**Hand-over note: palm-sized skull quadcopter**

The customer is a consumer toy brand that has its products made under contract. It wants a ready-to-fly toy quadcopter with a skull face, for beginners aged eight and up who fly indoors. Volume is 200,000 a year.

**What it must do**
- Hover for 0.11 h (about 6.6 minutes) on a charge, drawing 4.8 W at 3.7 V.
- Answer the brand's existing 2.4 GHz handset at 30 m in the open.
- Show lit eyes, and let the pilot tell nose from tail in a dim room.
- Carry an optional clip-on propeller guard of up to 2 g. We design the guard later, to suit the craft.
- Let a child change the battery without tools.

**Limits**
- No more than 95 mm square over the turning propellers, and 32 mm high.
- No more than 22 g with battery, without the guard.
- It will hit walls and fall on hard floors: take 1 m as the drop.
- IEC 62115 for electric toys, including its test with the moving parts blocked.

**What it must fit**
- The brand's USB charger stays. It charges one 3.7 V lithium cell through a two-pin plug of 1.25 mm pitch, PicoBlade pattern, so the battery must end in that plug.

**Cost**
- 4 US dollars ex works for the aircraft with battery. Handset, charger and guard are priced apart.

**The maker**
- A toy moulder with its own electronics assembly line. Walls much under 1 mm don't fill reliably there, except in small pieces and local features. Hand soldering is the bottleneck, so every loose wire counts.

The designer's answer:

Heights are from the floor. The nose points to −y and the craft's left is +x.

**1. What has to be lifted, and on how much energy**

I budget 18 g, which is 4.5 g a rotor in hover. With the guard it is 20 g, so I want about 40 g of full thrust to keep two to one for climbing and catching a fall.

The hover target needs 0.11 h × 4.8 W = 0.53 Wh, or 143 mAh at 3.7 V. A 150 mAh lithium polymer cell is the nearest fit. With lead and plug it weighs 4.3 g.

**2. Four direct-driven rotors, set in an X**

The rotors stand on a 45 mm square with 37.4 mm propellers. That gives 82.4 mm over the discs and 7.6 mm between neighbours. In a plus layout one rotor would stand in front of the face; in an X the face looks out between two.

The alternative is larger, geared propellers. At the 95 mm limit they could be 45 mm across on a 50 mm square. Ideal hover power falls with diameter, so they save 1 − 37.4/45 = 17 %. Gear losses take part of that back, and four gear pairs with their shafts and bearings don't suit a 4 dollar craft. Direct drive wins on cost.

Diagonal pairs turn the same way, so their torques cancel. Speed differences alone steer the craft.

**3. Does a 6 mm motor carry it?**

The motor is a bought coreless type, 6 × 15 mm, with a 0.8 mm shaft, 14,000 rpm/V and 2.2 ohm.

| State | Speed | Torque | Current each |
|---|---|---|---|
| Hover | 18,000 rpm | 0.19 mN m | 0.32 A |
| Full throttle | 27,000 rpm | 0.4 mN m | 0.65 A |

- These figures, and the 40 g of thrust at full throttle, are estimates to be tested.
- Full throttle needs 27,000/14,000 + 0.65 × 2.2 = 3.36 V. That leaves 0.34 V of the cell's 3.7 V for wiring and switches, so top speed drops as the cell empties.
- Four blocked motors would draw 4 × 3.7/2.2 = 6.7 A, and the cell gives 3.75 A steadily. The controller therefore reads a shunt and cuts the motors after 0.2 s.

**4. One moulding holds the rotors true**

Cage, four arms, motor pods and guard brackets are one ABS frame. Separate arms would add four joints to align. Polypropylene would bend about twice as far under the same load.

- **Flight load:** full thrust puts 0.098 N × 18 mm = 1.8 N mm on the arm where it meets the cage. That is small; falls decide the arm.
- **Motor seat:** each motor goes up into its pod from below, onto four crush ribs 5.90 mm across, and stops against a 0.8 mm lid. Thrust pushes it against that lid.
- **Guard bracket:** each pod has a shelf with two upright pins, 1.3 mm thick and 3.4 mm tall.

**5. Battery below, electronics above**

With the cell on top, the canopy would have to come off for every battery change. So the cell slides in from the rear, under the deck, and the board sits above it on three posts.

The cell is 17 × 7 × 26.7 mm and its room is 17.2 × 7.3 mm just behind the front wall. Two straps under it work as springs:
- The front strap has a ramp that the cell pushes down by 0.3 mm. As a plain bar with fixed ends, 17.3 mm long, 4.15 wide and 0.94 thick, it would press with about 7 N; the ramp stiffens it to about 8 N.
- The rear strap's ramp stands 0.4 mm above the pouch's underside, behind its shoulder, and keeps the cell in.

The seated cell stands only 0.4 mm out of the cage, too little to grip. A tab of 0.1 mm polyester tape, stuck to the pouch and not to the protection board, therefore reaches 9 mm out behind the cage. Its two legs run under the pouch on either side of the rear ramp, and its free end, which has no glue, keeps to the right, clear of the plug. Pushed down 0.4 mm, the rear strap, which is thinner at 0.83 mm, presses with at most 8 × 0.4/0.3 = 10.7 N, and its ramp's 47° front doubles that. With a friction of 0.3 the pull comes to at most 2 × 10.7 + 0.3 × (10.7 + 2 × 8) = 29 N. The free end lies in line with the right leg, so nearly all of that falls on this leg's 29 mm² of glue, up to about 1 N/mm². Tape glue usually holds less in shear, so the ramp's front must be made gentler or the glued legs larger.

The socket hangs under the board's tail, with a screw post on each side to take the push of the plug. The cell passes only 0.1 mm below it.

**6. Light in the arms without wires**

A lamp in each arm would add eight hand-soldered joints to the eight that the motors already need. Instead, four chip lamps sit under the board's corners and shine down the openings where the motor leads come up. Clear covers under the arms catch the light, red in front and orange behind. Two more lamps light the eyes.

The covers are polycarbonate, because their loops must spread 0.32 mm over the pod catches and survive falls. Each root is cut at a slant to meet the cage, which makes two hands. A diagonal pair shares a hand, so two moulds run in two tints give all four covers. A tab through each arm, pinched between two ribs, holds the root up.

**7. A skull that snaps on one way only**

The canopy is ABS and snaps over two pegs, set 2.5 mm behind the middle on the left and 2.5 mm ahead on the right. The pegs alone would also take it back to front. The socket and the board's tail prevent that: they reach 17.1 and 16.3 mm behind the middle, and the face has room for 15.6 mm at most. Its crown, just under 23 mm high, stays below the blades. An amber SAN lens inside fills the eyes and three roof vents.

**8. Propellers that take the hits**

They are polypropylene, which bends where a stiffer plastic would chip. The blades are up to 0.72 mm thick. The 0.75 mm bore is pressed 3.9 mm onto the shaft, so a damaged propeller can be pulled off and replaced.

**9. Radio and wiring**

The aerial is 28 mm of copper wire, soldered at both ends so that it can't shake. Motor leads run in grooves inside the arms and are soldered on top of the board. No wire crosses a rotor's joint; only the battery's lead flexes, at each plugging.

**Making**
- Frame: injection moulded, with one slide from the rear for the cell's room. The sprue in the deck is drilled out.
- Canopy: injection moulded, with one slide from the front for the face.
- Lens, covers and propellers: injection moulded. The lens mould is polished.
- Feet: die cut from self-adhesive foam.
- Board: two layers, 0.8 mm, placed and reflowed.
- Aerial: wire, cut and bent three times.
- Bought: motors, cell with lead, plug and pull tab, socket, three 1.2 × 3.5 mm screws.

**Assembly**
1. Solder socket and aerial to the board.
2. Push the motors up into the pods and lay their leads in the arms.
3. Screw the board down, then bend the leads onto their lands and solder them.
4. Snap on the covers and stick on the feet.
5. Bond the lens into the canopy and snap the canopy on.
6. Press on the propellers, matching their hands to the motors.
7. Slide in the cell.

For service, the canopy's flanks and the covers' loops are spread to free them, and the propellers are pulled off. A motor change needs soldering.

**Check against the brief**

| Target | Verdict |
|---|---|
| 95 mm square | Met: 82.4 mm |
| 32 mm high | Met: 28.6 mm to the hub tops |
| 22 g | Not shown: 18 g is a budget. Motors and battery take 4 × 1.7 + 4.3 = 11.1 g; the other pieces must be summed from the model. The mouldings' walls may add a gram, and the flight plug adds a little |
| 0.11 h at 4.8 W | To be tested with the flight plug on board: motors, board and arm lamps take (1.28 + 0.03 + 0.02) A × 3.7 V = 4.9 W, a slight miss even without the eyes' lamps. 0.555 Wh / 4.9 W = 0.113 h, which uses 97 % of a new cell. At 19 g hover would take 4.7 × (19/18)^1.5 + 0.2 = 5.3 W and last only 0.105 h, so weight must be cut to reach 4.8 W, and added weight must be saved elsewhere or met with a larger cell |
| 30 m reach | To be tested: the wire is shorter than the 31 mm quarter wave in free air |
| Lit eyes, nose from tail | Lamps and two tints provided; dim-room view to be tested |
| 2 g guard | Brackets provided; 40 g of thrust for 20 g, to be tested |
| Battery change without tools | To be tested with children: no tool is needed, and the cell has a pull tab, but getting it past the rear strap's ramp may take up to 29 N, which both the child and the tab's glue must manage; ramp or glued area must change first |
| Charger plug | Pattern met: PicoBlade, two pins, 1.25 mm pitch. The charger's polarity and current must be asked of the brand |
| 1 m drop | To be tested, arms and pods first |
| IEC 62115 | To be tested, also with a single rotor blocked: it draws only 3.7/2.2 = 1.7 A, less than full throttle's 2.6 A, so how the shared shunt detects it must be worked out first |
| 4 dollars | Not costed; direct drive, the one-piece frame, shared cover moulds and board-mounted lamps serve it |
| Walls that fill | Not shown: the arms' sides, the pods and the rear strap go down to about 0.8 mm; the moulder must confirm that they fill, or they must be thickened |

**Weak spots**
- The charger fixes the plug, whose contacts are rated 1 A. Hover draws 1.3 A and full throttle 2.6 A, so it runs over its rating in every flight. Hot contacts can burn a child, so it must only charge, and be tied clear of the rotors in flight. The battery needs a second plug for flight, with a socket to match, rated above the 2.6 × (4.2/3.7)² = 3.4 A that a fresh cell can drive; its weight costs flight time.
- There is no switch. Plugging in starts the craft, and pulling the plug is the only manual cut-off on it. The controller therefore keeps the rotors still until the handset's throttle is raised and lowered once, and stops them if its signal fails.
- Polypropylene relaxes, so the propellers' grip on the shafts fades with time. A thrown propeller can hurt an eye, so the press fit must be proven at full throttle on aged hubs with the widest bore allowed.
- The cell's room is only 0.3 mm higher than the cell, so a swollen cell may jam. Prising it out could start a fire: the room must grow downward, away from the socket, by the swelling the cell's maker allows, with the straps reworked to suit.

**Open points**

Not yet in the model below:
- Flight plug, cell room, gentler ramp or larger glued legs: no release without them.

The propellers' press fit is in the model, but release waits for its proof.

design.py (build123d, millimetres) builds the pieces and their assembly, and ends with product, the parts list, where each made piece names the folder of its shop programs. Its other words: bodies: what moves as one, the first standing still; joins: how the copies of a body hold; joints: a tree, each at 0 in the pose drawn; after: joints that move first; cables: drawn only; order: each copy with the way it comes from, and how far; show: about six seconds of the product at work; comes_out: pulls right out; slack: loose by nature, but captive; yearly: how many are made in a year; spec: the ratings, loads, sizes and flows of such a product; turn: leaves its place by turning; drives: what moves each axis; balances: it walks, flies, swims or balances; tolerances: datums, sizes and fits that matter, by piece. Part 1 of 2:

FILE: design.py
"""Mini Skull toy quadcopter. The nose points to -y, the aircraft's left is +x."""
import math
from bisect import bisect
from functools import cache
from itertools import accumulate

from build123d import *


# ---------------------------------------------------------------- rotors
ROTOR_PITCH = 45.0
ROTOR_RADIUS = ROTOR_PITCH / math.sqrt(2)
# corner: direction of its arm, angle of its blades
CORNERS = {"front left": (315, 44), "front right": (225, 134), "rear right": (135, 36), "rear left": (45, 144)}
SENSE = {"front left": -1, "front right": 1, "rear right": -1, "rear left": 1}  # 1: anticlockwise from above
DRAFT = math.tan(math.radians(0.6))

# ---------------------------------------------------------------- motor: 615 coreless, 6 x 15, shaft 0.8
MOTOR_D, MOTOR_LENGTH, MOTOR_Z = 6.0, 15.0, 6.0
SHAFT_D, SHAFT_OUT = 0.8, 5.5
CAN_WALL, CAP_RIM = 0.3, 0.6
SLEEVE_D, MAGNET_D, MAGNET_Z = 2.0, 4.0, (4.6, 14.0)
BUSH_D, BUSH_LENGTH = 1.5, 1.2
WINDING_D, WINDING_Z, COMMUTATOR_D = (4.3, 5.1), (3.2, 13.6), 1.4
MOTOR_TOP = MOTOR_Z + MOTOR_LENGTH

# ---------------------------------------------------------------- propeller
HUB_D, HUB_Z, HUB_HEIGHT = 3.5, 22.6, 6.0
HUB_BORE, BORE_DEPTH = SHAFT_D - 0.05, MOTOR_TOP + SHAFT_OUT - HUB_Z  # pressed by hand on the 0.8 motor shaft as far as a shoulder
HUB_BORE_BAND = (-0.03, 0.03)
VENT_D = 0.4
BLADE_Z = 3.7  # above the hub's underside
BLADE_EDGE = [(1.0, 1.3), (3.8, 2.1), (6.7, 2.7), (10.0, 3.2), (13.5, 3.45), (16.0, 3.3), (17.7, 2.5), (18.5, 1.2)]  # radius, half chord
PROP_RADIUS = 18.7
# radius, half width of the section, pitch angle, camber
BLADE_ROWS = [(0.6, 1.9, 33, 0.1), (3.8, 2.3, 30, 0.2), (7.0, 2.95, 25, 0.3), (10.0, 3.4, 20, 0.35), (13.0, 3.65, 16, 0.35), (16.0, 3.65, 13, 0.3), (19.2, 3.65, 11, 0.25)]
BLADE_T, BLADE_LAND = 0.72, 0.2

# ---------------------------------------------------------------- pod; u runs outward from the rotor's axis, v across the arm
SEAM_Z, POD_TOP = 5.3, 21.8
POD_R, POD_TOP_R = 3.98, 3.8
SEAT_D, BORE_MOUTH_D = MOTOR_D - 0.05, 6.25  # the drafted bore closes to a push fit on the 6 mm can
RIB_CREST, RIB_Z, RIB_ANGLES = MOTOR_D / 2 - 0.05, 8.0, (60, 120, 240, 300)  # crush ribs grip the can's upper 13 mm
RIB_SECTION = [(0, 0), (0.4, -0.25), (0.4, 0.25)]  # of each crush rib, from its crest
POD_BORE_BAND = (-0.02, 0.06)  # the ribs always grip, and the seat never overstrains the lid
LID_HOLE_D = 2.6
WINDOW_Z, WINDOW_OUT, WINDOW_IN = 15.5, 2.4, 3.6
SHELF_Z, SHELF_T, SHELF_R, EAR_R = 12.5, 0.9, 5.0, 6.2
EAR_FROM, EAR_TO, PAD_TO = 22, 57, 60
PIN_D, PIN_R, PIN_ANGLE, PIN_TOP = 1.3, 5.4, 49, 16.8
GUSSET_T, SHELF_BLEND = 0.9, 0.7
MARK_D, MARK_DEPTH, EAR_MARK = 1.2, 0.08, (5.45, 33)  # the small ejector marks; radius and angle of those under the ears
CATCH_W, CATCH_OUT, CATCH_TOP, CATCH_PLAY = 1.1, 4.37, 6.7, 0.15

# ---------------------------------------------------------------- arm and its cover
SEAM_FOOT_U, SEAM_CREST_U, SEAM_CREST_Z = -2.9, -23.0, 11.1
# u, half width, top
ARM_ROWS = [(-22.0, 2.55, 13.5), (-17.0, 2.5, 13.2), (-13.0, 2.4, 12.2), (-9.0, 2.3, 10.9), (-6.4, 2.25, 10.1),
            (-5.0, 2.25, 10.3), (-4.0, 2.3, 11.3), (-3.2, 2.4, 12.4), (-2.2, 2.6, 12.9)]
ARM_MARK_U, KEEL_MARK_U = -6.6, -8.2
# u, half width and height of the channel for the motor's leads
CHANNEL_ROWS = [(-22.5, 1.05, 1.2), (-17.5, 1.05, 1.2), (-14.3, 1.52, 0.65), (-8.8, 1.52, 0.65), (-5.5, 1.2, 0.8), (-2.0, 1.2, 1.1)]
ISLAND_HALF, ISLAND_POINT = 1.0, 1.7  # the wall round the tab's slot, which leaves a wedge groove for each lead
WELL_U, WELL_Z, WELL_W = -22.8, 10.5, 2.1
TAB_U, TAB_LENGTH, TAB_W, TAB_PROUD = -11.6, 4.0, 1.1, 0.3
TAB_PLAY, TAB_PINCH = 0.15, 0.14  # the slot clears the tab; a crush rib in the middle of each side pinches it, and so keeps the cover's root up
COVER_DEPTH, COVER_LIP, COVER_KEEL, COVER_WALL = 2.4, 0.8, 1.15, 1.1  # the thinnest wall that fills
CUP_R, CUP_Z, STEP_R = 3.35, 2.2, 2.9
LOOP_W, LOOP_IN, LOOP_GAP = (3.7, 3.3), 4.05, 1.4  # width at the seam and at the bar
LOOP_T, LOOP_TOP, LOOP_KNEE, LOOP_ROOT = 1.0, 7.85, 3.9, 2.9
RELIEF_V = 3.15  # the cup is cut back behind each loop
ROOT_GAP, SPIGOT_TOP = 0.2, MOTOR_Z - 0.15
FOOT_D, FOOT_T = 5.0, 1.5

# ---------------------------------------------------------------- battery cage
CAGE_HALF, CAGE_FRONT, CAGE_REAR, CAGE_CORNER = 9.75, -13.8, 13.5, 1.9
CAGE_Z, DECK_Z, DECK_TOP = 7.0, 11.1, 12.3
STRAP_Y, STRAP_W, STRAP_Z, STRAP_RIB = (-5.5, 6.5), 4.1, 2.8, (8.8, 1.0, 0.2)
POCKET_W, POCKET_Z, POCKET_DRAFT = 17.2, 3.8, math.tan(math.radians(0.5))  # at the front wall; it opens toward the rear
LANE_HALF, LANE_END = (4.6, 4.3), 17.5  # down this lane the deck's underside is level, and the cell bears on it
GRIP_W, GRIP_GAPS = 6.0, (6.7, 6.6)  # the ramp on each strap, and its distance from the deck with no cell in
GRIP_Y = (-0.7, 0.15, 0.8, 2.1)  # its front foot, its crest and its rear foot, from the strap's middle
DECK_WINDOW, SPRUE_Y, SPRUE_HOLE = 5.2, 0.5, 2.5
EJECTOR_D = 2.8
PEG_D, PEG_Y, PEG_Z, PEG_PLAY = 1.3, 2.5, 12.7, 0.12
PEG_TIP = 12.1
PEG_BEVEL = (0.6, 1.0)  # back from the tip and down from the top, for the canopy's lug to ride on
BUTTRESS_W, BUTTRESS_OUT, BUTTRESS_Z = 1.1, 11.15, 9.8  # under each peg, inside the canopy's lug
PRONG_X, PRONG_W, PRONG_END = 3.6, 2.2, 16.5
NOSE_RIB_X, NOSE_END = 3.8, -15.0
POST_D, POST_HOLE, POST_DEPTH = 2.8, 1.0, 3.2
SCREWS = [(0, -10.0), (4.6, 13.2), (-4.6, 13.2)]  # the rear two flank the socket
SCREW_D, SCREW_LENGTH, SCREW_HEAD = 1.2, 3.5, (2.3, 1.0)

# ---------------------------------------------------------------- flight board
BOARD_Z, BOARD_T = 15.4, 0.8  # the cell slides in just under the socket
# left half; the corners are cut away where the motors' leads come up
BOARD_EDGE = [(6.6, -11.8), (6.6, -8.6), (9.0, -6.2), (9.0, 6.2), (6.6, 8.6), (6.6, 13.7), (3.2, 16.3)]
BOARD_HOLE, BOARD_CORNER = 1.4, 1.0
LEAD_D, LEAD_U, LEAD_V = 0.5, -22.35, 0.7  # the motors' leads, and their lands on top of the board
AERIAL_D, AERIAL_HOLE, AERIAL_AT, AERIAL_END, AERIAL_RISE, AERIAL_BEND = 0.5, 0.6, (5.6, -3.4), (-3.5, 8.8), 4.0, 1.0

# ---------------------------------------------------------------- cell 701725, plug and socket of the 1.25 mm PicoBlade pattern
CELL_W, CELL_T, CELL_LENGTH, CELL_HEAD = 17.0, 7.0, 19.0, 7.7  # over its wrap; the pouch's shoulder lies above the rear strap
CELL_CORNER, HEAD_T, WRAP_PITCH = 1.2, 6.0, 1.2
CELL_FRONT, CELL_Z = -12.8, DECK_Z - CELL_T
CELL_REAR = CELL_FRONT + CELL_LENGTH + CELL_HEAD
# tape tab under the pouch: outer and inner edge of its legs, inner edge of its free end; start of the legs, bridge behind the rear ramp, end
PULL_T, PULL_X, PULL_Y = 0.1, (7.2, 4.0, 3.2), (-3.0, 9.2, 13.0, 22.5)
CONTACT_PITCH = 1.25
PLUG_BODY, PLUG_FLANGE = (3.0, 2.2, 3.1), (4.3, 3.0, 0.9)
SOCKET, SOCKET_Y, TAIL_Y, TAIL_HOLE = (4.3, 3.2, 4.2), 15.5, 15.1, 0.5
PLUG_PULL, PLUG_DIP, PLUG_SWING, PLUG_PIVOT, PLUG_AXIS = 5.5, 4.2, 79, (-4.0, 22.8, 10.5), (0.19, 0.66, -0.72)
PLUG_PLACE = Plane(Pos(PLUG_PIVOT) * Location((0, 0, 0), PLUG_AXIS, -PLUG_SWING) * Pos(PLUG_PIVOT).inverse()
                   * Pos(0, SOCKET_Y, BOARD_Z - SOCKET[2] - PLUG_FLANGE[2] - PLUG_PULL))

# ---------------------------------------------------------------- canopy
# x, front, tail and crown of the lengthwise section there
CANOPY_ROWS = [(0, -16.9, 20.9, 23.0), (3.0, -16.7, 20.8, 22.8), (5.2, -16.3, 20.5, 22.5), (8.0, -15.5, 17.9, 21.4),
               (9.7, -14.6, 15.4, 20.3), (11.1, -13.5, 12.7, 19.1)]
CANOPY_BASE, CROWN_Y, BROW_FULL, TAIL_FULL = 7.0, -1.0, 4.1, 2.9
CANOPY_WALL, FLANK_WALL, FLANK_X, FLANK_LEAN, SHOULDER_R = 1.3, 1.08, 11.0, 2.0, 0.8
SKIRT_Z, TAIL_RIM_Z = 9.6, 11.1
JAW_EDGE = [(3.4, 8.3), (5.1, 9.8), (6.5, 12.3)]  # x, z
ARCH_Y, ARCH_TOP = (6.4, 14.2), 13.7
EYE, EYE_TILT, EYE_MOUTH, EYE_HOLE = (5.0, -15.2, 17.3), 52, (2.1, 2.0), (1.65, 1.2)
EYE_DEPTH, EYE_RISE, EYE_DRAFT = 0.9, 0.4, math.tan(math.radians(1))
# muzzle, jaw, cheekbone, eye rim: x, z, half width, half height, rise
SWELLINGS = [(0, 13.6, 5.0, 4.6, 0.8), (2.6, 9.3, 5.5, 3.2, 0.35), (6.8, 13.2, 3.2, 2.8, 0.6), (5.0, 17.0, 3.9, 3.3, 0.7)]
NOSE_Z, NOSE_HALF, NOSE_DEPTH = (14.7, 17.3), 1.2, 0.45
MOUTH_HALF, MOUTH_CORNER_Z, MOUTH_LIP_Z, MOUTH_FLOOR, MOUTH_DEPTH = 5.0, 13.3, 12.2, (2.9, 10.2), 0.45
LANE_EDGE = [(5.0, -13.6), (6.2, -10.0), (6.8, -4.0), (6.7, 2.0), (6.3, 7.0), (5.6, 14.0), (4.7, 22.0)]
RELIEF = 0.3
CELL_PITCH, ROW_PITCH, FIRST_ROW_Y, COMB_TIP, COMB_RIB = 1.85, 2.8, -11.7, 0.65, 0.45
# row: columns of the left half, counted in pitches from the middle
COMB = {0: (0, 1, 2, 3), 1: (1.5, 2.5, 3.5), 2: (1, 2, 3), 3: (3.5,), 4: (3,)}
VENTS = [(2, 0), (4, 2), (4, -2)]  # row and column of each vent's rear lobe
LUG_Z, LUG_TOP = 9.5, PEG_Z - PEG_D / 2 - PEG_PLAY
# at the mouth and at the top; the mouth flares out over the peg's bevel, and its wall is the thinnest that fills
LUG_W, LUG_IN, LUG_T, LUG_SLOT = (3.6, 3.4), (11.75, 11.3), 0.92, (1.7, PEG_D + 2 * PEG_PLAY)
LENS_T, LENS_GAP, LENS_Z, LENS_SUNK = 0.85, 0.05, 15.2, 0.45
LENS_EDGE = [(7.4, -17.0), (7.4, -12.0), (5.8, -8.0), (5.8, -1.5), (4.6, 1.8)]


# ================================================================ shared shapes
def blend(rows, x):
    """The row at x, on smooth curves through the given rows that never overshoot them."""
    rates = [[(v - u) / (b[0] - a[0]) for u, v in zip(a, b)] for a, b in zip(rows, rows[1:])]
    slopes = [rates[0], *([2 * p * q / (p + q) if p * q > 0 else 0 for p, q in zip(a, b)] for a, b in zip(rates, rates[1:])), rates[-1]]
    k = min(max(bisect([r[0] for r in rows], x) - 1, 0), len(rows) - 2)
    h = rows[k + 1][0] - rows[k][0]
    t = (x - rows[k][0]) / h
    return [(1 + 2 * t) * (1 - t) ** 2 * a + t * (1 - t) ** 2 * h * p + t * t * (3 - 2 * t) * b + t * t * (t - 1) * h * q
            for a, b, p, q in zip(rows[k], rows[k + 1], slopes[k], slopes[k + 1])][1:]


def steps(a, b, count):
    return [a + (b - a) * k / (count - 1) for k in range(count)]


def polar(r, angle):
    return r * math.cos(math.radians(angle)), r * math.sin(math.radians(angle))


def both_sides(half):
    """A symmetric outline from its half on +x."""
    return [*half, *((-x, y) for x, y in reversed(half))]


def spaced(points, count):
    """Points at even steps along a fine polyline."""
    run = [0, *accumulate((b - a).length for a, b in zip(points, points[1:]))]
    spots = [(bisect(run, s) - 1, s) for s in steps(0, run[-1], count)[1:-1]]
    return [points[0], *(points[i] + (points[i + 1] - points[i]) * ((s - run[i]) / (run[i + 1] - run[i])) for i, s in spots), points[-1]]


def curve(points):
    return Edge.make_spline(points, parameters=list(range(len(points))))


def arch(points):
    """A spline through the points, closed by a line."""
    return Wire([curve(points), Edge.make_line(points[-1], points[0])])


def corner_place(corner):
    angle = CORNERS[corner][0]
    return Location((*polar(ROTOR_RADIUS, angle), 0), (0, 0, angle))


def seam_z(u):
    """Height of the arc on which arm and cover meet."""
    run, rise = SEAM_FOOT_U - SEAM_CREST_U, SEAM_CREST_Z - SEAM_Z
    radius = (run ** 2 + rise ** 2) / (2 * rise)
    return SEAM_CREST_Z - radius + math.sqrt(radius ** 2 - (u - SEAM_CREST_U) ** 2)


@cache
def below_seam(half=8.0, floor=-10.0, reach=10.0):
    """All that lies under the seam of one arm."""
    middle = (SEAM_FOOT_U + SEAM_CREST_U) / 2
    with BuildPart() as part:
        with BuildSketch(Plane.XZ):
            with BuildLine():
                ThreePointArc((SEAM_FOOT_U, SEAM_Z), (middle, seam_z(middle)), (SEAM_CREST_U, SEAM_CREST_Z))
                Polyline((SEAM_CREST_U, SEAM_CREST_Z), (SEAM_CREST_U, floor), (reach, floor), (reach, SEAM_Z), (SEAM_FOOT_U, SEAM_Z))
            make_face()
        extrude(amount=half, both=True)
    return part.part


def arm_section(u, half, top):
    base, full = seam_z(u) - 0.6, 2 / 2.6
    fine = [Vector(u, half * math.copysign(abs(math.cos(t)) ** full, math.cos(t)), base + (top - base) * abs(math.sin(t)) ** full)
            for t in steps(0, math.pi, 201)]
    return arch(spaced(fine, 15))


@cache
def arm_channel(grow=0.0):
    """The way for the motor leads, from the pod's bore to the cage."""
    sections = []
    for u in steps(CHANNEL_ROWS[0][0], CHANNEL_ROWS[-1][0], 18):
        half, high = (size + grow for size in blend(CHANNEL_ROWS, u))
        edge = [(half + 0.05, -0.6), (half - 0.07, high - 0.15), (half - 0.22, high)]
        sections.append(Wire.make_polygon([(u, v, seam_z(u) + z) for v, z in both_sides(edge)]))
    return Solid.make_loft(sections)


def on_seam(u, lift=0.0):
    """The plane that touches the seam at u, lifted straight up."""
    slope = seam_z(u + 0.5) - seam_z(u - 0.5)
    return Plane(origin=(u, 0, seam_z(u) + lift), x_dir=(1, 0, slope), z_dir=(-slope, 0, 1))


# ================================================================ frame
@cache
def pod_bore():
    with BuildPart() as part:
        with BuildSketch(Plane.XZ):
            Polygon((0, SEAM_Z - 1), (BORE_MOUTH_D / 2 + 0.1, SEAM_Z - 1), (BORE_MOUTH_D / 2 + 0.1, SEAM_Z), (BORE_MOUTH_D / 2, SEAM_Z + 0.3),
                    (SEAT_D / 2, MOTOR_TOP), (LID_HOLE_D / 2 + 0.1, MOTOR_TOP), (LID_HOLE_D / 2, POD_TOP), (0, POD_TOP), align=None)
        revolve(axis=Axis.Z)
        for angle in RIB_ANGLES:
            for z, back in ((RIB_Z - 1.2, 0.2), (RIB_Z, 0), (MOTOR_TOP, 0)):
                with BuildSketch(Plane.XY.offset(z).rotated((0, 0, angle))):
                    with Locations((RIB_CREST + back, 0)):
                        Polygon(*RIB_SECTION, align=None)
            loft(ruled=True, mode=Mode.SUBTRACT)
    return part.part


@cache
def make_arm():
    """One arm with its motor pod and guard bracket, about the rotor's axis."""
    with BuildPart() as windows:
        for way, width in ((1, WINDOW_OUT), (-1, WINDOW_IN)):
            for r, flare in ((1.6, -0.3), (POD_R + 0.3, 0.5)):
                low, half = WINDOW_Z - flare, width / 2 + flare
                with BuildSketch(Plane.YZ.offset(way * r)) as frame:
                    Polygon((-half, low), (half, low), (half + 0.3, POD_TOP + 1), (-half - 0.3, POD_TOP + 1), align=None)
                    fillet(frame.vertices().group_by(Axis.Y)[0], 0.6)
            loft()
        with Locations((0, 0, MOTOR_TOP)):
            Cone(SEAT_D / 2, SEAT_D / 2 - 0.1, 3, align=(Align.CENTER, Align.CENTER, Align.MIN), mode=Mode.SUBTRACT)
    with BuildPart() as channel:
        add(arm_channel())
        ends, end = TAB_LENGTH / 2 + 0.3, TAB_LENGTH / 2 + 0.3 + ISLAND_POINT
        with BuildSketch(Plane.XY.offset(SHELF_Z)):
            with Locations((TAB_U, 0)):
                Polygon(*both_sides([(ends, -ISLAND_HALF), (end, -0.2), (end, 0.2), (ends, ISLAND_HALF)]), align=None)
        extrude(amount=SEAM_Z - SHELF_Z, taper=0.5, mode=Mode.SUBTRACT)
    with BuildPart() as part:
        with BuildSketch(Plane.XZ) as pod:
            Polygon((0, SEAM_Z), (POD_R, SEAM_Z), (POD_TOP_R, POD_TOP), (0, POD_TOP), align=None)
            fillet(pod.vertices().group_by(Axis.Y)[-1].sort_by(Axis.X)[-1], 0.4)
        revolve(axis=Axis.Z)
        # the arm, flaring into the pod
        add(Solid.make_loft([arm_section(u, *blend(ARM_ROWS, u)) for u in steps(ARM_ROWS[0][0], ARM_ROWS[-1][0], 25)]))
        # under the shelf the wall drafts the other way
        with BuildSketch(Plane.XZ.rotated((0, 0, -PAD_TO))):
            Polygon((3, SEAM_Z), (POD_R + 0.03, SEAM_Z), (POD_R + 0.2, SHELF_Z + SHELF_T), (3, SHELF_Z + SHELF_T), align=None)
        revolve(axis=Axis.Z, revolution_arc=2 * PAD_TO)
        # bracket for the clip-on guard: shelf, two ears, two pins, two gussets
        with BuildSketch(Plane.XY.offset(SHELF_Z)):
            Circle(EAR_R)
            Polygon((0, 0), polar(12, -EAR_TO), polar(12, EAR_TO), align=None, mode=Mode.INTERSECT)
            Polygon(polar(SHELF_R + 0.2, -EAR_FROM + 3), polar(9, -EAR_FROM - 5), polar(9, EAR_FROM + 5), polar(SHELF_R + 0.2, EAR_FROM - 3),
                    align=None, mode=Mode.SUBTRACT)
        extrude(amount=SHELF_T)
        # the shelf blends into the pod above and below
        for z, way, r in ((SHELF_Z + SHELF_T, 1, POD_R - 0.1), (SHELF_Z, -1, POD_R + 0.17)):
            with BuildSketch(Plane.XZ.rotated((0, 0, 1 - EAR_TO))):
                with Locations((r + SHELF_BLEND, z + way * SHELF_BLEND)):
                    Polygon((0, -way * (SHELF_BLEND + 0.2)), (-SHELF_BLEND - 0.3, -way * (SHELF_BLEND + 0.2)), (-SHELF_BLEND - 0.3, 0), (0, 0), align=None)
                    Circle(SHELF_BLEND + 0.02, mode=Mode.SUBTRACT)
            revolve(axis=Axis.Z, revolution_arc=2 * EAR_TO - 2)
        with Locations(*[(*polar(EAR_MARK[0], side * EAR_MARK[1]), SHELF_Z) for side in (1, -1)]):
            Cylinder(MARK_D / 2 - 0.1, 2 * MARK_DEPTH, mode=Mode.SUBTRACT)
        with Locations((ARM_MARK_U, 0, blend(ARM_ROWS, ARM_MARK_U)[1] - 2 * MARK_DEPTH)):
            Cylinder(MARK_D / 2, 1, align=(Align.CENTER, Align.CENTER, Align.MIN), mode=Mode.SUBTRACT)
        for side in (1, -1):
            with Locations((*polar(PIN_R, side * PIN_ANGLE), SHELF_Z + SHELF_T)):
                Cone(PIN_D / 2, PIN_D / 2 - 0.05, PIN_TOP - SHELF_Z - SHELF_T, align=(Align.CENTER, Align.CENTER, Align.MIN))
            for z, r, thick in ((SEAM_Z + 0.3, POD_R + 0.2, GUSSET_T - 0.2), (SHELF_Z, EAR_R - 0.3, GUSSET_T)):
                with BuildSketch(Plane.XY.offset(z).rotated((0, 0, side * PIN_ANGLE))):
                    with Locations((3.3, 0)):
                        RectangleRounded(r - 3.3, thick, 0.25, align=(Align.MIN, Align.CENTER))
            loft()
        fillet(part.edges().filter_by(GeomType.CIRCLE).filter_by_position(Axis.Z, PIN_TOP - 0.01, PIN_TOP + 0.01), 0.45)
        # catches for the cover's loops, with a ramp underneath
        with BuildSketch(Plane.YZ):
            Polygon(*both_sides([(POD_R - 0.1, SEAM_Z), (CATCH_OUT, CATCH_TOP - 0.5), (CATCH_OUT, CATCH_TOP)]), align=None)
        extrude(amount=CATCH_W / 2, both=True)
        add(below_seam(), mode=Mode.SUBTRACT)
        add(channel.part, mode=Mode.SUBTRACT)
        add(pod_bore(), mode=Mode.SUBTRACT)
        add(windows.part, mode=Mode.SUBTRACT)
        # the slot for the cover's tab, with two crush ribs and a lead-in underneath
        with BuildSketch(Plane.XY.offset(SEAM_Z)):
            with Locations((TAB_U, 0)):
                RectangleRounded(TAB_LENGTH + 0.3, TAB_W + TAB_PLAY, 0.25)
                with PolarLocations((TAB_W - TAB_PINCH) / 2, 2, start_angle=90):
                    Polygon(*RIB_SECTION, align=None, mode=Mode.SUBTRACT)
        extrude(amount=SHELF_Z, mode=Mode.SUBTRACT)
        for lift, longer, wider in ((-0.2, 0.95, 0.4), (0.6, 0.4, -0.2)):
            with BuildSketch(on_seam(TAB_U, lift)):
                RectangleRounded(TAB_LENGTH + longer, TAB_W + wider, 0.3)
        loft(mode=Mode.SUBTRACT)
    return part.part


@cache
def cell_pocket(end=CAGE_REAR + 8):
    """Room for the cell, with play all round, a drafted front wall and a flared mouth."""
    with BuildPart() as part:
        for y, flare in ((CELL_FRONT, -CELL_CORNER), (CELL_FRONT + CELL_CORNER, 0), (CAGE_REAR - 0.5, 0), (CAGE_REAR + 0.1, 0.3), (end, 0.3)):
            grow, lean = (y - CELL_FRONT) * POCKET_DRAFT, DRAFT if y == CELL_FRONT else 0
            with BuildSketch(Plane(origin=(0, y, DECK_Z), x_dir=(1, 0, 0), z_dir=(0, -1, lean))):
                with Locations((0, (POCKET_Z - DECK_Z) / 2)):
                    RectangleRounded(POCKET_W + 2 * (grow + flare), DECK_Z - POCKET_Z + 2 * grow, 0.4)
        loft(ruled=True)
    return part.part


def lane_outline():
    return both_sides([(LANE_HALF[0], CELL_FRONT - 0.5), (LANE_HALF[1], LANE_END)])


@cache
def deck_windows(floor=DECK_Z - 0.5):
    """One above each strap, as wide as the lane."""
    with BuildPart() as part:
        with BuildSketch(Plane.XY.offset(floor)) as plan:
            with Locations(*[(0, y) for y in STRAP_Y]):
                Rectangle(2 * CAGE_HALF, DECK_WINDOW)
            Polygon(*lane_outline(), align=None, mode=Mode.INTERSECT)
            fillet(plan.vertices(), 0.4)
        extrude(amount=DECK_TOP + 1 - floor)
    return part.part


def cage_outline(inset=0.0):
    half, front = CAGE_HALF - inset, CAGE_FRONT + inset
    return both_sides([(half - CAGE_CORNER, front), (half, front + CAGE_CORNER), (half, CAGE_REAR - inset)])


@cache
def lead_wells():
    """Openings in the deck: the motors' leads rise through them, and the board's lamps shine down them into the covers."""
    with BuildPart() as part:
        for corner in CORNERS:
            with BuildSketch(Plane(corner_place(corner)).offset(WELL_Z)):
                with Locations((WELL_U, 0)):
                    RectangleRounded(7, WELL_W + 0.05, 0.8, align=(Align.MIN, Align.CENTER))
        extrude(amount=3.3)
        Box(2 * CAGE_HALF + 0.2, 60, 60, mode=Mode.INTERSECT)
    return part.part


def peg_places():
    return [Plane(origin=(0, side * PEG_Y, 0), x_dir=(0, side, 0), z_dir=(side, 0, 0)) for side in (1, -1)]


def peg_profile(place):
    """The upright plane through a peg's axis: x runs outward, y up."""
    return Plane(origin=place.origin, x_dir=place.z_dir, z_dir=-place.x_dir)


@cache
def peg_bevels():
    back, down = PEG_BEVEL
    top = PEG_Z + PEG_D / 2
    with BuildPart() as part:
        for place in peg_places():
            with BuildSketch(peg_profile(place)):
                Polygon((PEG_TIP - 1.5 * back, top + 0.5 * down), (PEG_TIP + 0.5 * back, top - 1.5 * down), (PEG_TIP + 0.5 * back, top + 0.5 * down), align=None)
            extrude(amount=PEG_D, both=True)
    return part.part


@cache
def make_frame():
    with BuildPart() as arms:
        with Locations(*map(corner_place, CORNERS)):
            add(make_arm())
    with BuildPart() as lane:
        with BuildSketch(Plane.YZ):
            Polygon((CELL_FRONT, DECK_Z), (CAGE_REAR - 1.5, DECK_Z), (CAGE_REAR - 0.1, DECK_Z + 0.4), (CELL_FRONT, DECK_Z + 0.4), align=None)
        extrude(amount=CAGE_HALF, both=True)
        with BuildSketch():
            Polygon(*lane_outline(), align=None)
        extrude(amount=DECK_TOP, mode=Mode.INTERSECT)
    with BuildPart() as part:
        # cage walls and deck
        for z in (CAGE_Z, DECK_TOP):
            with BuildSketch(Plane.XY.offset(z)):
                Polygon(*cage_outline((DECK_TOP - z) * 2 * DRAFT), align=None)
        loft()
        # two straps under the cell, each with a low rib
        for y in STRAP_Y:
            with BuildPart() as strap:
                for z, less in ((STRAP_Z, 0.2), (CAGE_Z, 0.13)):
                    with BuildSketch(Plane.XY.offset(z)):
                        with Locations((0, y)):
                            Rectangle(2 * (CAGE_HALF - less), STRAP_W + 0.45 - 2 * less)
                loft()
                fillet(strap.edges().group_by(Axis.Z)[0].filter_by(Axis.Y), 0.9)
            long, wide, high = STRAP_RIB
            for z, size in ((STRAP_Z, 1), (STRAP_Z - high, 0.4)):
                with BuildSketch(Plane.XY.offset(z)):
                    with Locations((0, y)):
                        Ellipse(long / 2 - wide * (1 - size), wide / 2 * size)
            loft()
            with Locations(*[(side * (CAGE_HALF - 2.6), y, STRAP_Z) for side in (1, -1)]):
                Cylinder(EJECTOR_D / 2, 2 * MARK_DEPTH, mode=Mode.SUBTRACT)
        # the deck runs on to a ledge in front and to two prongs beside the socket
        with BuildSketch(Plane.XY.offset(DECK_Z)):
            Polygon(*both_sides([(NOSE_RIB_X + 0.6, NOSE_END), (CAGE_HALF - CAGE_CORNER - 0.6, CAGE_FRONT + 0.2)]), align=None)
        extrude(amount=DECK_TOP - DECK_Z)
        with BuildSketch(Plane.XY.offset(DECK_TOP)):
            inner, outer = PRONG_X - PRONG_W / 2, PRONG_X + PRONG_W / 2
            Polygon(*both_sides([(POCKET_W / 2 - 0.4, CAGE_REAR - 1), (POCKET_W / 2 - 0.4, CAGE_REAR), (outer + 2, PRONG_END - 1.3), (outer, PRONG_END - 1),
                                 (outer, PRONG_END), (inner, PRONG_END), (inner, CAGE_REAR)]), align=None)
        extrude(amount=DECK_Z - DECK_TOP)
        for side in (1, -1):
            for z, y, thick in ((CAGE_Z + 0.2, CAGE_FRONT - 0.2, 0.7), (DECK_Z, NOSE_END + 0.1, 0.8)):
                with BuildSketch(Plane.XY.offset(z)):
                    with Locations((side * NOSE_RIB_X, y)):
                        Rectangle(thick, CAGE_FRONT + 0.5 - y, align=(Align.CENTER, Align.MIN))
            loft()
        add(arms.part)
        # pegs for the canopy
        for place in peg_places():
            with BuildSketch(place.offset(CAGE_HALF - 1.1)):
                with Locations((0, DECK_TOP)):
                    Rectangle(2.4, 1.3, align=(Align.CENTER, Align.MIN))
            extrude(amount=1.1)
            with BuildSketch(peg_profile(place)):
                Polygon((CAGE_HALF - 0.3, BUTTRESS_Z), (BUTTRESS_OUT - 0.05, LUG_TOP - 0.3), (BUTTRESS_OUT, PEG_Z), (CAGE_HALF - 0.3, PEG_Z), align=None)
            extrude(amount=BUTTRESS_W / 2, both=True)
            with BuildPart() as peg:
                with BuildSketch(place.offset(CAGE_HALF - 0.5)):
                    with Locations((0, PEG_Z)):
                        Circle(PEG_D / 2)
                extrude(amount=PEG_TIP - CAGE_HALF + 0.5)
                fillet(peg.edges().filter_by(GeomType.CIRCLE).sort_by(Axis(place.origin, place.z_dir))[-1], 0.35)
                add(peg_bevels(), mode=Mode.SUBTRACT)
        # three screw posts carry the board
        with Locations(*[(x, y, DECK_TOP) for x, y in SCREWS]):
            Cone(POST_D / 2 + 0.05, POST_D / 2, BOARD_Z - DECK_TOP, align=(Align.CENTER, Align.CENTER, Align.MIN))
        with Locations(*[(x, y, BOARD_Z) for x, y in SCREWS]):
            CounterSinkHole(POST_HOLE / 2, POST_HOLE / 2 + 0.2, POST_DEPTH, 90)
        add(cell_pocket(), mode=Mode.SUBTRACT)
        add(lane.part)
        add(lead_wells(), mode=Mode.SUBTRACT)
        add(deck_windows(), mode=Mode.SUBTRACT)
        # the straps are springs: the front one presses its ramp against the pouch, the rear one's drops in behind the pouch's shoulder
        for y, gap in zip(STRAP_Y, GRIP_GAPS):
            floor, crest = POCKET_Z - (y - CELL_FRONT) * POCKET_DRAFT - 0.05, DECK_Z - gap
            for z, front, rear, wide in ((floor, GRIP_Y[0], GRIP_Y[3], GRIP_W + 1.5), (crest, GRIP_Y[1], GRIP_Y[2], GRIP_W)):
                with BuildSketch(Plane.XY.offset(z)):
                    with Locations((0, y + front)):
                        RectangleRounded(wide, rear - front, 0.3, align=(Align.CENTER, Align.MIN))
            loft()
        with Locations(*[(side * PRONG_X, PRONG_END - 1.1, DECK_Z + (PRONG_END - CELL_FRONT) * POCKET_DRAFT) for side in (1, -1)]):
            Cylinder(MARK_D / 2, 2 * MARK_DEPTH, mode=Mode.SUBTRACT)
        with Locations((0, SPRUE_Y, DECK_TOP)):
            Hole(SPRUE_HOLE / 2, DECK_TOP - DECK_Z + 0.5)
    return part.part


# ================================================================ arm covers and feet
def cover_trough(inset=0.0, end=ARM_ROWS[0][0]):
    sections = []
    for u in steps(end, -2.0, 11):
        half, z = blend(ARM_ROWS, min(u, -4))[0] + 0.08 - 0.93 * inset, seam_z(u)
        edge = [(COVER_KEEL - 0.45 * inset, z - COVER_DEPTH + inset), (half - 0.05, z - COVER_LIP + 0.45 * inset), (half, z + 0.5 + inset)]
        sections.append(Wire.make_polygon([(u, v, height) for v, height in both_sides(edge)]))
    return Solid.make_loft(sections)


def cage_side(hand, clear):
    """The cage as one cover meets it, grown by clear. Hand 1 is cover A, -1 cover B."""
    return Solid.make_box(20, 40, 40, Plane(origin=(CAGE_HALF + clear - 20, -20, -10))).moved(Location((-ROTOR_RADIUS, 0, 0), (0, 0, 45 * hand)))


@cache
def cover_hollow(hand, grow=0.0):
    with BuildPart() as part:
        add(cover_trough(COVER_WALL - grow))
        add(cage_side(hand, ROOT_GAP + COVER_WALL - grow), mode=Mode.SUBTRACT)
        with BuildSketch(Plane.XZ):
            r = CUP_R - COVER_WALL + grow
            Polygon((0, FOOT_T + COVER_WALL - grow), (r - 0.2, FOOT_T + COVER_WALL - grow), (r + 0.05, SEAM_Z + 2), (0, SEAM_Z + 2), align=None)
        revolve(axis=Axis.Z)
    return part.part


def loop_windows():
    with BuildPart() as part:
        with Locations(*[(0, side * (LOOP_IN + LOOP_T / 2 + 0.5), CATCH_TOP + CATCH_PLAY) for side in (1, -1)]):
            Box(LOOP_GAP, LOOP_T + 1.1, CATCH_TOP, align=(Align.CENTER, Align.CENTER, Align.MAX))
    return part.part


def loop_reliefs():
    """The room between the cup and the legs of each loop, round at the bottom."""
    with BuildPart() as part:
        for side in (1, -1):
            with BuildSketch(Plane.YZ) as room:
                Polygon(*[(side * v, z) for v, z in ((RELIEF_V, LOOP_ROOT), (LOOP_IN, LOOP_KNEE), (LOOP_IN, SEAM_Z + 0.5), (RELIEF_V, SEAM_Z + 0.5))], align=None)
                fillet(room.vertices().sort_by(Axis.Y)[0], 0.2)
                fillet(room.vertices().filter_by_position(Axis.Y, LOOP_KNEE - 0.01, LOOP_KNEE + 0.01), 0.8)
            extrude(amount=LOOP_W[0] / 2 + 0.8, both=True)
    return part.part


@cache
def cover_loops():
    """Two snap loops, each a bar on two legs."""
    out = LOOP_IN + LOOP_T
    with BuildPart() as part:
        with BuildSketch(Plane.YZ) as legs:
            Polygon(*both_sides([(RELIEF_V, FOOT_T + 0.2), (out, LOOP_KNEE - 0.4), (out, LOOP_TOP)]), align=None)
            fillet(legs.vertices().group_by(Axis.Y)[-2], 1.8)
            Polygon(*both_sides([(LOOP_IN, SEAM_Z), (LOOP_IN, LOOP_TOP - 0.25), (LOOP_IN + 0.2, LOOP_TOP)]), align=None, mode=Mode.SUBTRACT)
        extrude(amount=LOOP_W[0], both=True)
        with BuildSketch(Plane.XZ) as outline:
            Polygon(*both_sides([(LOOP_W[0] / 2 - 0.1, FOOT_T), (LOOP_W[0] / 2, SEAM_Z), (LOOP_W[1] / 2, LOOP_TOP)]), align=None)
            fillet(outline.vertices().group_by(Axis.Y)[-1], 0.6)
            Rectangle(LOOP_GAP, 2 * (CATCH_TOP + CATCH_PLAY), mode=Mode.SUBTRACT)
        extrude(amount=2 * out, both=True, mode=Mode.INTERSECT)
    return part.part


@cache
def make_cover_a():
    with BuildPart() as part:
        # cup under the motor, and the trough that closes the arm
        with BuildSketch(Plane.XZ):
            Polygon((0, FOOT_T), (STEP_R - 0.1, FOOT_T), (STEP_R, CUP_Z - 0.2), (CUP_R, CUP_Z + 0.3), (POD_R - 0.02, SEAM_Z - COVER_LIP),
                    (POD_R, SEAM_Z), (POD_R, SEAM_Z + 2), (0, SEAM_Z + 2), align=None)
        revolve(axis=Axis.Z)
        add(cover_trough())
        add(below_seam(), mode=Mode.INTERSECT)
        add(cover_loops())
        add(loop_reliefs(), mode=Mode.SUBTRACT)
        with Locations(on_seam(KEEL_MARK_U, -COVER_DEPTH)):
            Cylinder(MARK_D / 2, 2 * MARK_DEPTH, mode=Mode.SUBTRACT)
        # a spigot centres the cup in the pod and backs the motor
        with BuildSketch(Plane.XZ.rotated((0, 0, -125))):
            Polygon((2, SEAM_Z), (3.05, SEAM_Z), (3.03, SPIGOT_TOP - 0.25), (2.85, SPIGOT_TOP), (2, SPIGOT_TOP), align=None)
        revolve(axis=Axis.Z, revolution_arc=250)
        add(cover_hollow(1), mode=Mode.SUBTRACT)
        add(cage_side(1, ROOT_GAP), mode=Mode.SUBTRACT)
        # the tab that stands up through the arm
        ends = (TAB_U - TAB_LENGTH / 2, TAB_U + TAB_LENGTH / 2)
        with BuildPart() as tab:
            with BuildSketch(Plane.XY.offset(seam_z(ends[1]) - COVER_DEPTH)):
                with Locations((TAB_U, 0)):
                    RectangleRounded(TAB_LENGTH + 0.15, TAB_W + 0.1, 0.35)
            extrude(amount=8, taper=0.6)
            with BuildSketch(Plane.YZ.offset(ends[0] - 0.2)):
                with Locations((0, seam_z(ends[0]) - COVER_DEPTH + 0.6)):
                    RectangleRounded(TAB_W + 0.3, blend(ARM_ROWS, ends[0])[1] + TAB_PROUD - seam_z(ends[0]) + COVER_DEPTH - 0.5, 0.55, align=(Align.CENTER, Align.MIN))
            extrude(amount=TAB_LENGTH + 1, dir=(TAB_LENGTH, 0, seam_z(ends[1]) - seam_z(ends[0])), mode=Mode.INTERSECT)
    return part.part


def make_cover_b():
    with BuildPart() as part:
        add(make_cover_a())
        mirror(about=Plane.XZ, mode=Mode.REPLACE)
    return part.part


def make_foot():
    with BuildPart() as part:
        with BuildSketch():
            Circle(FOOT_D / 2)
        extrude(amount=FOOT_T)
    return part.part


# ================================================================ propellers
def blade_line(row, lift):
    """Points across the blade at one radius, lift thicknesses above its camber line. The leading edge is on -y."""
    r, half, angle, camber = row
    slope = math.tan(math.radians(angle))
    return [Vector(r, s * half, BLADE_Z - s * half * slope + camber * (1 - s * s)
                   + lift * math.hypot(1, slope) * (BLADE_LAND + (BLADE_T - BLADE_LAND) * (1 - s ** 10))) for s in steps(-1, 1, 13)]


@cache
def make_propeller_a():
    """Turns clockwise, seen from above."""
    sections = []
    for row in BLADE_ROWS:
        upper, lower = blade_line(row, 0.5), blade_line(row, -0.5)[::-1]
        sections.append(Wire([curve(upper), Edge.make_line(upper[-1], lower[0]), curve(lower), Edge.make_line(lower[-1], upper[0])]))
    with BuildPart() as blade:
        with BuildSketch():
            with BuildLine():
                Spline(*BLADE_EDGE, (PROP_RADIUS, 0), *[(r, -half) for r, half in reversed(BLADE_EDGE)])
                Line((BLADE_EDGE[0][0], -BLADE_EDGE[0][1]), BLADE_EDGE[0])
            make_face()
        extrude(amount=HUB_HEIGHT)
        add(Solid.make_loft(sections), mode=Mode.INTERSECT)
    with BuildPart() as part:
        with BuildSketch(Plane.YZ) as hub:
            Polygon((0, 0), (HUB_D / 2 - 0.05, 0), (HUB_D / 2, BLADE_Z), (HUB_D / 2 - 0.05, HUB_HEIGHT), (0, HUB_HEIGHT), align=None)
            fillet(hub.vertices().group_by(Axis.Y)[-1].sort_by(Axis.X)[-1], 0.8)
        revolve(axis=Axis.Z)
        with PolarLocations(0, 2):
            add(blade.part)
        with Locations(Plane.XY.reverse()):
            CounterSinkHole(HUB_BORE / 2, HUB_BORE / 2 + 0.25, BORE_DEPTH, 90)
        with Locations((0, 0, HUB_HEIGHT)):
            CounterBoreHole(VENT_D / 2, HUB_BORE / 2, HUB_HEIGHT - BORE_DEPTH - 0.8, HUB_HEIGHT - BORE_DEPTH + 0.5)
    return part.part


def make_propeller_b():
    """Turns anticlockwise, seen from above."""
    with BuildPart() as part:
        add(make_propeller_a())
        mirror(about=Plane.XZ, mode=Mode.REPLACE)
    return part.part


# ================================================================ canopy and lens
def canopy_row(x, wall=0.0):
    """Front, tail and crown of the section at x, wall inside the skin."""
    rows = [(-r[0], *r[1:]) for r in CANOPY_ROWS[:0:-1]] + CANOPY_ROWS
    here, before, after = (blend(rows, x + d) for d in (0, -1, 1))
    return [size + way * wall * math.hypot(1, (b - a) / 2) for size, a, b, way in zip(here, before, after, (1, -1, -1))]


def crown_z(x, y, wall=0.0):
    front, tail, top = canopy_row(x, wall)
    end, full = (front, BROW_FULL) if y < CROWN_Y else (tail, TAIL_FULL)
    return CANOPY_BASE + (top - CANOPY_BASE) * (1 - ((y - CROWN_Y) / (end - CROWN_Y)) ** 2) ** (1 / full)


def swelling(point):
    """How far the skull's features stand out at a point of the face."""
    reaches = [(((point.X - side * x) / wide) ** 2 + ((point.Z - z) / high) ** 2, rise)
               for x, z, wide, high, rise in SWELLINGS for side in ((1, -1) if x else (1,))]
    return sum(rise * (1 - reach) ** 2 for reach, rise in reaches if reach < 1) * (point.Y < CROWN_Y)


@cache
def canopy_body(wall=0.0, half=CANOPY_ROWS[-1][0]):
    """The skin, lofted from flank to flank; with wall, the smooth room inside it."""
    sections = []
    for x in steps(-half, half, 11 if wall else 25):
        front, tail, _ = canopy_row(x, wall)
        ys = [CROWN_Y + math.cos(t) * (CROWN_Y - front if t > math.pi / 2 else tail - CROWN_Y) for t in steps(math.pi, 0, 241)[1:-1]]
        fine = [Vector(x, front, CANOPY_BASE), *(Vector(x, y, crown_z(x, y, wall)) for y in ys), Vector(x, tail, CANOPY_BASE)]
        points = spaced(fine, 25 if wall else 55)
        if not wall:
            outward = [Vector(1, 0, 0).cross(b - a).normalized() for a, b in zip(points, points[2:])]
            points[1:-1] = [p + way * swelling(p) for p, way in zip(points[1:-1], outward)]
        sections.append(arch(points))
    return Solid.make_loft(sections)


@cache
def between_flanks(wall=0.0):
    lean = math.tan(math.radians(FLANK_LEAN))
    with BuildPart() as part:
        with BuildSketch(Plane.XZ):
            Polygon(*both_sides([(FLANK_X - wall - (z - SKIRT_Z) * lean, z) for z in (CANOPY_BASE + 0.5, 30)]), align=None)
        extrude(amount=30, both=True)
    return part.part


@cache
def below_rim(reach=25.0, floor=0.0):
    """All that lies under the canopy's rim: jaw and cheeks, skirt, tail, and the arches over the arms."""
    near, far = ARCH_Y
    cheek_y, cheek_z = -far + 1.2, JAW_EDGE[-1][1]
    with BuildPart() as part:
        with BuildSketch(Plane.YZ) as side:
            Polygon((cheek_y, floor), (reach, floor), (reach, TAIL_RIM_Z), (far, TAIL_RIM_Z), (far, ARCH_TOP), (near, ARCH_TOP), (near, SKIRT_Z),
                    (-near, SKIRT_Z), (-near, ARCH_TOP), (cheek_y, ARCH_TOP), align=None)
            tops = side.vertices().group_by(Axis.Y)[-1].sort_by(Axis.X)
            fillet(tops[1:], 2.0)
            fillet(tops[0], 1.2)
        extrude(amount=reach, both=True)
        with BuildSketch(Plane.XZ.offset(-cheek_y)) as front:
            Polygon(*both_sides([*JAW_EDGE, (reach, cheek_z), (reach, floor)]), align=None)
            fillet([v for v in front.vertices() if abs(v.X) < JAW_EDGE[-1][0] + 0.1], 1.2)
        extrude(amount=reach + cheek_y)
        for corner in CORNERS:
            with BuildSketch(Plane(corner_place(corner) * Location(Plane.YZ.offset(-21)))):
                with Locations((0, ARCH_TOP - 0.2)):
                    RectangleRounded(2 * ARM_ROWS[0][1] + 0.2, ARCH_TOP - 5, 1.9, align=(Align.CENTER, Align.MAX))
            extrude(amount=9)
    return part.part


def comb_cell(row, column):
    """One whole mesh of the honeycomb, in plan."""
    x, y = column * CELL_PITCH, FIRST_ROW_Y + row * ROW_PITCH
    side = (ROW_PITCH - COMB_TIP) / 2
    return [(x + dx, y + dy) for dx, dy in ((0, -side - COMB_TIP), (CELL_PITCH / 2, -side), (CELL_PITCH / 2, side),
                                            (0, side + COMB_TIP), (-CELL_PITCH / 2, side), (-CELL_PITCH / 2, -side))]


def vent_outline(row, column):
    """Three meshes without the ribs between them."""
    rear, left, right = comb_cell(row, column), comb_cell(row - 1, column + 0.5), comb_cell(row - 1, column - 0.5)
    return [*right[4:], right[0], *left[5:], *left[:3], *rear[1:]]


def inset(outline, by):
    """An anticlockwise outline with every edge moved inward."""
    points = [Vector(p) for p in outline]
    inward = [Vector(0, 0, 1).cross(b - a).normalized() for a, b in zip(points, points[1:] + points[:1])]
    return [tuple(p + (a + b) * (by / (1 + a.dot(b))))[:2] for p, a, b in zip(points, inward[-1:] + inward, inward)]


def on_crown(outline, levels):
    """A bevelled plug on the crown's slope. Levels: (inset, height above the skin)."""
    x, y = (sum(v) / len(outline) for v in zip(*outline))
    dx, dy = crown_z(x + 0.5, y) - crown_z(x - 0.5, y), crown_z(x, y + 0.5) - crown_z(x, y - 0.5)
    return Solid.make_loft([Wire.make_polygon([(p, q, crown_z(x, y) + dx * (p - x) + dy * (q - y) + height * math.hypot(1, dx, dy))
                                               for p, q in inset(outline, by)]) for by, height in levels], ruled=True)

def eye_plane(side):
    tilt = math.radians(EYE_TILT)
    return Plane(origin=(side * EYE[0], *EYE[1:]), z_dir=(side * 0.22, -math.sin(tilt), math.cos(tilt)), x_dir=(math.sin(tilt), side * 0.22, 0))


@cache
def eye_sockets():
    """Two funnels that narrow to the oval eye holes."""
    with BuildPart() as part:
        for side in (1, -1):
            for height, rise, (wide, high) in ((0.9, -0.3, [r + 0.45 for r in EYE_MOUTH]), (0.0, 0.0, EYE_MOUTH), (-EYE_DEPTH, EYE_RISE, EYE_HOLE)):
                with BuildSketch(eye_plane(side).offset(height)):
                    with Locations((0, rise)):
                        Ellipse(wide, high)
            loft()
    return part.part


@cache
def eye_shafts(less=0.0, drop=10.0):
    """From each oval a drafted shaft runs straight down inside the face; the lens's eyes come up through it."""
    with BuildPart() as part:
        for side in (1, -1):
            oval = eye_plane(side).offset(0.05 - EYE_DEPTH - less)
            for down in (0, drop):
                grow = down * EYE_DRAFT
                with BuildSketch(Plane(Pos(0, 0, -down) * oval.location)):
                    with Locations((0, EYE_RISE)):
                        Ellipse(EYE_HOLE[0] - 0.05 - less + grow, EYE_HOLE[1] - 0.05 - less + grow / oval.z_dir.Z)
            loft()
    return part.part


def lug_section(place, z, inner, outer, wide):
    """A level outline on the flank, from inner to outer."""
    return Wire.make_polygon([place.from_local_coords((across, z, out)) for across, out in both_sides([(wide / 2, inner), (wide / 2, outer)])])


@cache
def peg_slots():
    """Each slot runs up inside its lug, narrowing along a ramp of 12 degrees, and comes out above it as the peg's hole."""
    with BuildPart() as part:
        for place in peg_places():
            with BuildSketch(place.offset(CAGE_HALF - 1)):
                with Locations((0, PEG_Z + PEG_D / 2 + PEG_PLAY)):
                    SlotOverall(8, LUG_SLOT[1], rotation=90, align=(Align.MAX, Align.CENTER))
            extrude(amount=LUG_IN[1] - CAGE_HALF + 1)
            add(Solid.make_loft([lug_section(place, z, CAGE_HALF - 1, LUG_IN[k], LUG_SLOT[k]) for z, k in ((LUG_Z - 1, 0), (LUG_Z, 0), (LUG_TOP - 0.2, 1))], ruled=True))
    return part.part


@cache
def make_canopy():
    skin = canopy_body()
    with BuildPart() as room:
        add(canopy_body(CANOPY_WALL))
        add(between_flanks(FLANK_WALL), mode=Mode.INTERSECT)
    # the sunken lane runs from the honeycomb to the tail
    ribs = [p for row, column in ((4, 3), (4, 2)) for p in comb_cell(row, column)[2:5]]
    rim = [(8, ribs[0][1]), *ribs[:3], *ribs[4:], comb_cell(4, 2)[5], *comb_cell(3, 1.5)[4:], *comb_cell(2, 1)[3:5]]
    with BuildSketch() as between_ridges:
        with BuildLine():
            mirror(Spline(*LANE_EDGE), Plane.YZ)
            for x, y in (LANE_EDGE[0], LANE_EDGE[-1]):
                Line((x, y), (-x, y))
        make_face()
    with BuildPart() as comb:
        extrude(between_ridges.sketch, amount=25, dir=(0, 0, 1))
        add(Compound([on_crown(comb_cell(row, side * column), ((0.06, 0.2), (0.45, -RELIEF - 0.05)))
                      for row, columns in COMB.items() for column in columns for side in ((1, -1) if column else (1,))]), mode=Mode.INTERSECT)
    with BuildPart() as lane:
        with BuildSketch(Plane.XY.offset(TAIL_RIM_Z - 1)):
            add(between_ridges.sketch)
            behind = [(8, 25), (-8, 25), *((-x, y) for x, y in rim), comb_cell(2, 0)[3], *reversed(rim)]
            Polygon(*inset(behind, COMB_RIB / 2), align=None, mode=Mode.INTERSECT)
            with Locations(*[(column * CELL_PITCH, ribs[1][1]) for column in (-3, -2, 2, 3)]):
                SlotOverall(3.4, COMB_RIB, rotation=90, mode=Mode.SUBTRACT)
        extrude(amount=15)
        add(skin.moved(Pos(0, -0.6 * RELIEF, -RELIEF)), mode=Mode.SUBTRACT)
    with BuildPart() as mouth:
        with BuildSketch(Plane.XZ.offset(-CANOPY_ROWS[-1][1])) as grin:
            with BuildLine():
                ThreePointArc((-MOUTH_HALF, MOUTH_CORNER_Z), (0, MOUTH_LIP_Z), (MOUTH_HALF, MOUTH_CORNER_Z))
                Polyline((-MOUTH_HALF, MOUTH_CORNER_Z), (-MOUTH_FLOOR[0], MOUTH_FLOOR[1]), MOUTH_FLOOR, (MOUTH_HALF, MOUTH_CORNER_Z))
            make_face()
            fillet(grin.vertices().group_by(Axis.Y)[0], 1.2)
            fillet(grin.vertices().group_by(Axis.Y)[-1], 0.25)
        extrude(amount=6)
        add(skin.moved(Pos(0, MOUTH_DEPTH, 0)), mode=Mode.SUBTRACT)
    with BuildPart() as part:
        add(skin)
        add(between_flanks(), mode=Mode.INTERSECT)
        fillet(part.edges().filter_by_position(Axis.Z, SKIRT_Z, POD_TOP), SHOULDER_R)
        add(lane.part, mode=Mode.SUBTRACT)
        add(mouth.part, mode=Mode.SUBTRACT)
        # nose: a three-sided dent
        low, high = (skin.find_intersection_points(Axis((0, -30, z), (0, 1, 0)))[0][0] for z in NOSE_Z)
        nose = Plane(origin=low, x_dir=(1, 0, 0), z_dir=Vector(1, 0, 0).cross(high - low))
        for height, size in ((0.6, 1.5), (0.15 - NOSE_DEPTH, 0.55)):
            with BuildSketch(nose.offset(height)) as dent:
                tall = (high - low).length
                Polygon(*[(x * size, tall / 3 + (y - tall / 3) * size) for x, y in ((-NOSE_HALF, 0), (NOSE_HALF, 0), (0, tall))], align=None)
                fillet(dent.vertices(), 0.25 * size)
        loft(mode=Mode.SUBTRACT)
        # honeycomb, vents and eyes
        add(comb.part, mode=Mode.SUBTRACT)
        add([on_crown(vent_outline(*vent), ((0.06, 0.2), (0.33, -RELIEF), (0.33, -2.5))) for vent in VENTS], mode=Mode.SUBTRACT)
        add(eye_sockets(), mode=Mode.SUBTRACT)
        add(eye_shafts(), mode=Mode.SUBTRACT)
        add(room.part, mode=Mode.SUBTRACT)
        add(below_rim(), mode=Mode.SUBTRACT)
        # the lugs that ride over the pegs and snap in under them
        for place in peg_places():
            with BuildPart() as lug:
                add(Solid.make_loft([lug_section(place, z, FLANK_X - 0.5, LUG_IN[k] + LUG_T, LUG_W[k]) for k, z in enumerate((LUG_Z, LUG_TOP))]))
                fillet([e for e in lug.edges() if abs(e.center().X) > LUG_IN[0] and LUG_Z + 0.5 < e.center().Z < LUG_TOP - 0.5], LUG_T - 0.1)
        add(peg_slots(), mode=Mode.SUBTRACT)
    return part.part


@cache
def make_lens():
    """The amber insert behind the eyes and the vents."""
    with BuildPart() as part:
        with BuildSketch(Plane.XY.offset(LENS_Z - 1)) as plan:
            Polygon(*both_sides(LENS_EDGE), align=None)
            fillet(plan.vertices(), 1.0)
        extrude(amount=10)
        add(canopy_body(CANOPY_WALL).moved(Pos(0, LENS_GAP / 2, -LENS_GAP)), mode=Mode.INTERSECT)
        # a faceted boss rises into each lobe of each vent
        add([on_crown(comb_cell(row - forward, column + across), ((0.46, -CANOPY_WALL - 0.5), (0.46, -LENS_SUNK - 0.3), (0.7, -LENS_SUNK)))
             for row, column in VENTS for forward, across in ((0, 0), (1, 0.5), (1, -0.5))])
        add(eye_shafts(0.12, 3.0))
        add(canopy_body(CANOPY_WALL + LENS_GAP + LENS_T), mode=Mode.SUBTRACT)
        split(bisect_by=Plane.XY.offset(LENS_Z))
    return part.part


# ================================================================ board and aerial
def lead_lands(corner):
    """Where a motor's leads are soldered to the board: plus on the rear land, minus on the front one."""
    return sorted((tuple((corner_place(corner) * Pos(LEAD_U, v)).position)[:2] for v in (LEAD_V, -LEAD_V)), key=lambda land: -land[1])


def board_outline():
    with BuildSketch() as plan:
        Polygon(*both_sides(BOARD_EDGE), align=None)
        fillet(plan.vertices(), BOARD_CORNER)
    return plan.sketch


def make_board():
    with BuildPart() as part:
        with BuildSketch():
            add(board_outline())
            with Locations(*SCREWS):
                Circle(BOARD_HOLE / 2, mode=Mode.SUBTRACT)
            with Locations(AERIAL_AT, AERIAL_END):
                Circle(AERIAL_HOLE / 2, mode=Mode.SUBTRACT)
            with Locations(*[(side * CONTACT_PITCH / 2, TAIL_Y) for side in (1, -1)]):
                Circle(TAIL_HOLE / 2, mode=Mode.SUBTRACT)
        extrude(amount=BOARD_T)
    return part.part


def make_aerial():
    """A quarter wave at 2.4 GHz, 28 mm of wire. Its far end is soldered into a land on no net, so that it can't shake."""
    x, y = (end - at for at, end in zip(AERIAL_AT, AERIAL_END))
    with BuildPart() as part:
        with BuildLine() as path:
            FilletPolyline((0, 0, 0), (0, 0, AERIAL_RISE), (x, 0, AERIAL_RISE), (x, y, AERIAL_RISE), (x, y, 0), radius=AERIAL_BEND)
        with BuildSketch():
            Circle(AERIAL_D / 2)
        sweep(path=path.line)
    return part.part


# ================================================================ bought units
def turned(*outline):
    with BuildPart() as part:
        with BuildSketch(Plane.XZ):
            Polygon(*outline, align=None)
        revolve(axis=Axis.Z)
    return part.part


def make_motor_can():
    """Drawn can with the sleeve that carries magnet and bushes."""
    r, inner, top = MOTOR_D / 2, MOTOR_D / 2 - CAN_WALL, MOTOR_LENGTH
    return turned((inner, CAP_RIM), (r, CAP_RIM), (r, top - 0.2), (r - 0.2, top), (SLEEVE_D / 2 + 0.2, top), (SLEEVE_D / 2, top + 0.5), (BUSH_D / 2, top + 0.5),
                  (BUSH_D / 2, MAGNET_Z[0]), (SLEEVE_D / 2, MAGNET_Z[0]), (SLEEVE_D / 2, top - CAN_WALL), (inner, top - CAN_WALL))


def make_motor_magnet():
    low, high = MAGNET_Z
    return turned((SLEEVE_D / 2, low), (MAGNET_D / 2, low), (MAGNET_D / 2, high), (SLEEVE_D / 2, high))


def make_motor_bush():
    bore = SHAFT_D / 2 + 0.02
    return turned((bore, 0), (BUSH_D / 2, 0), (BUSH_D / 2, BUSH_LENGTH), (bore, BUSH_LENGTH))
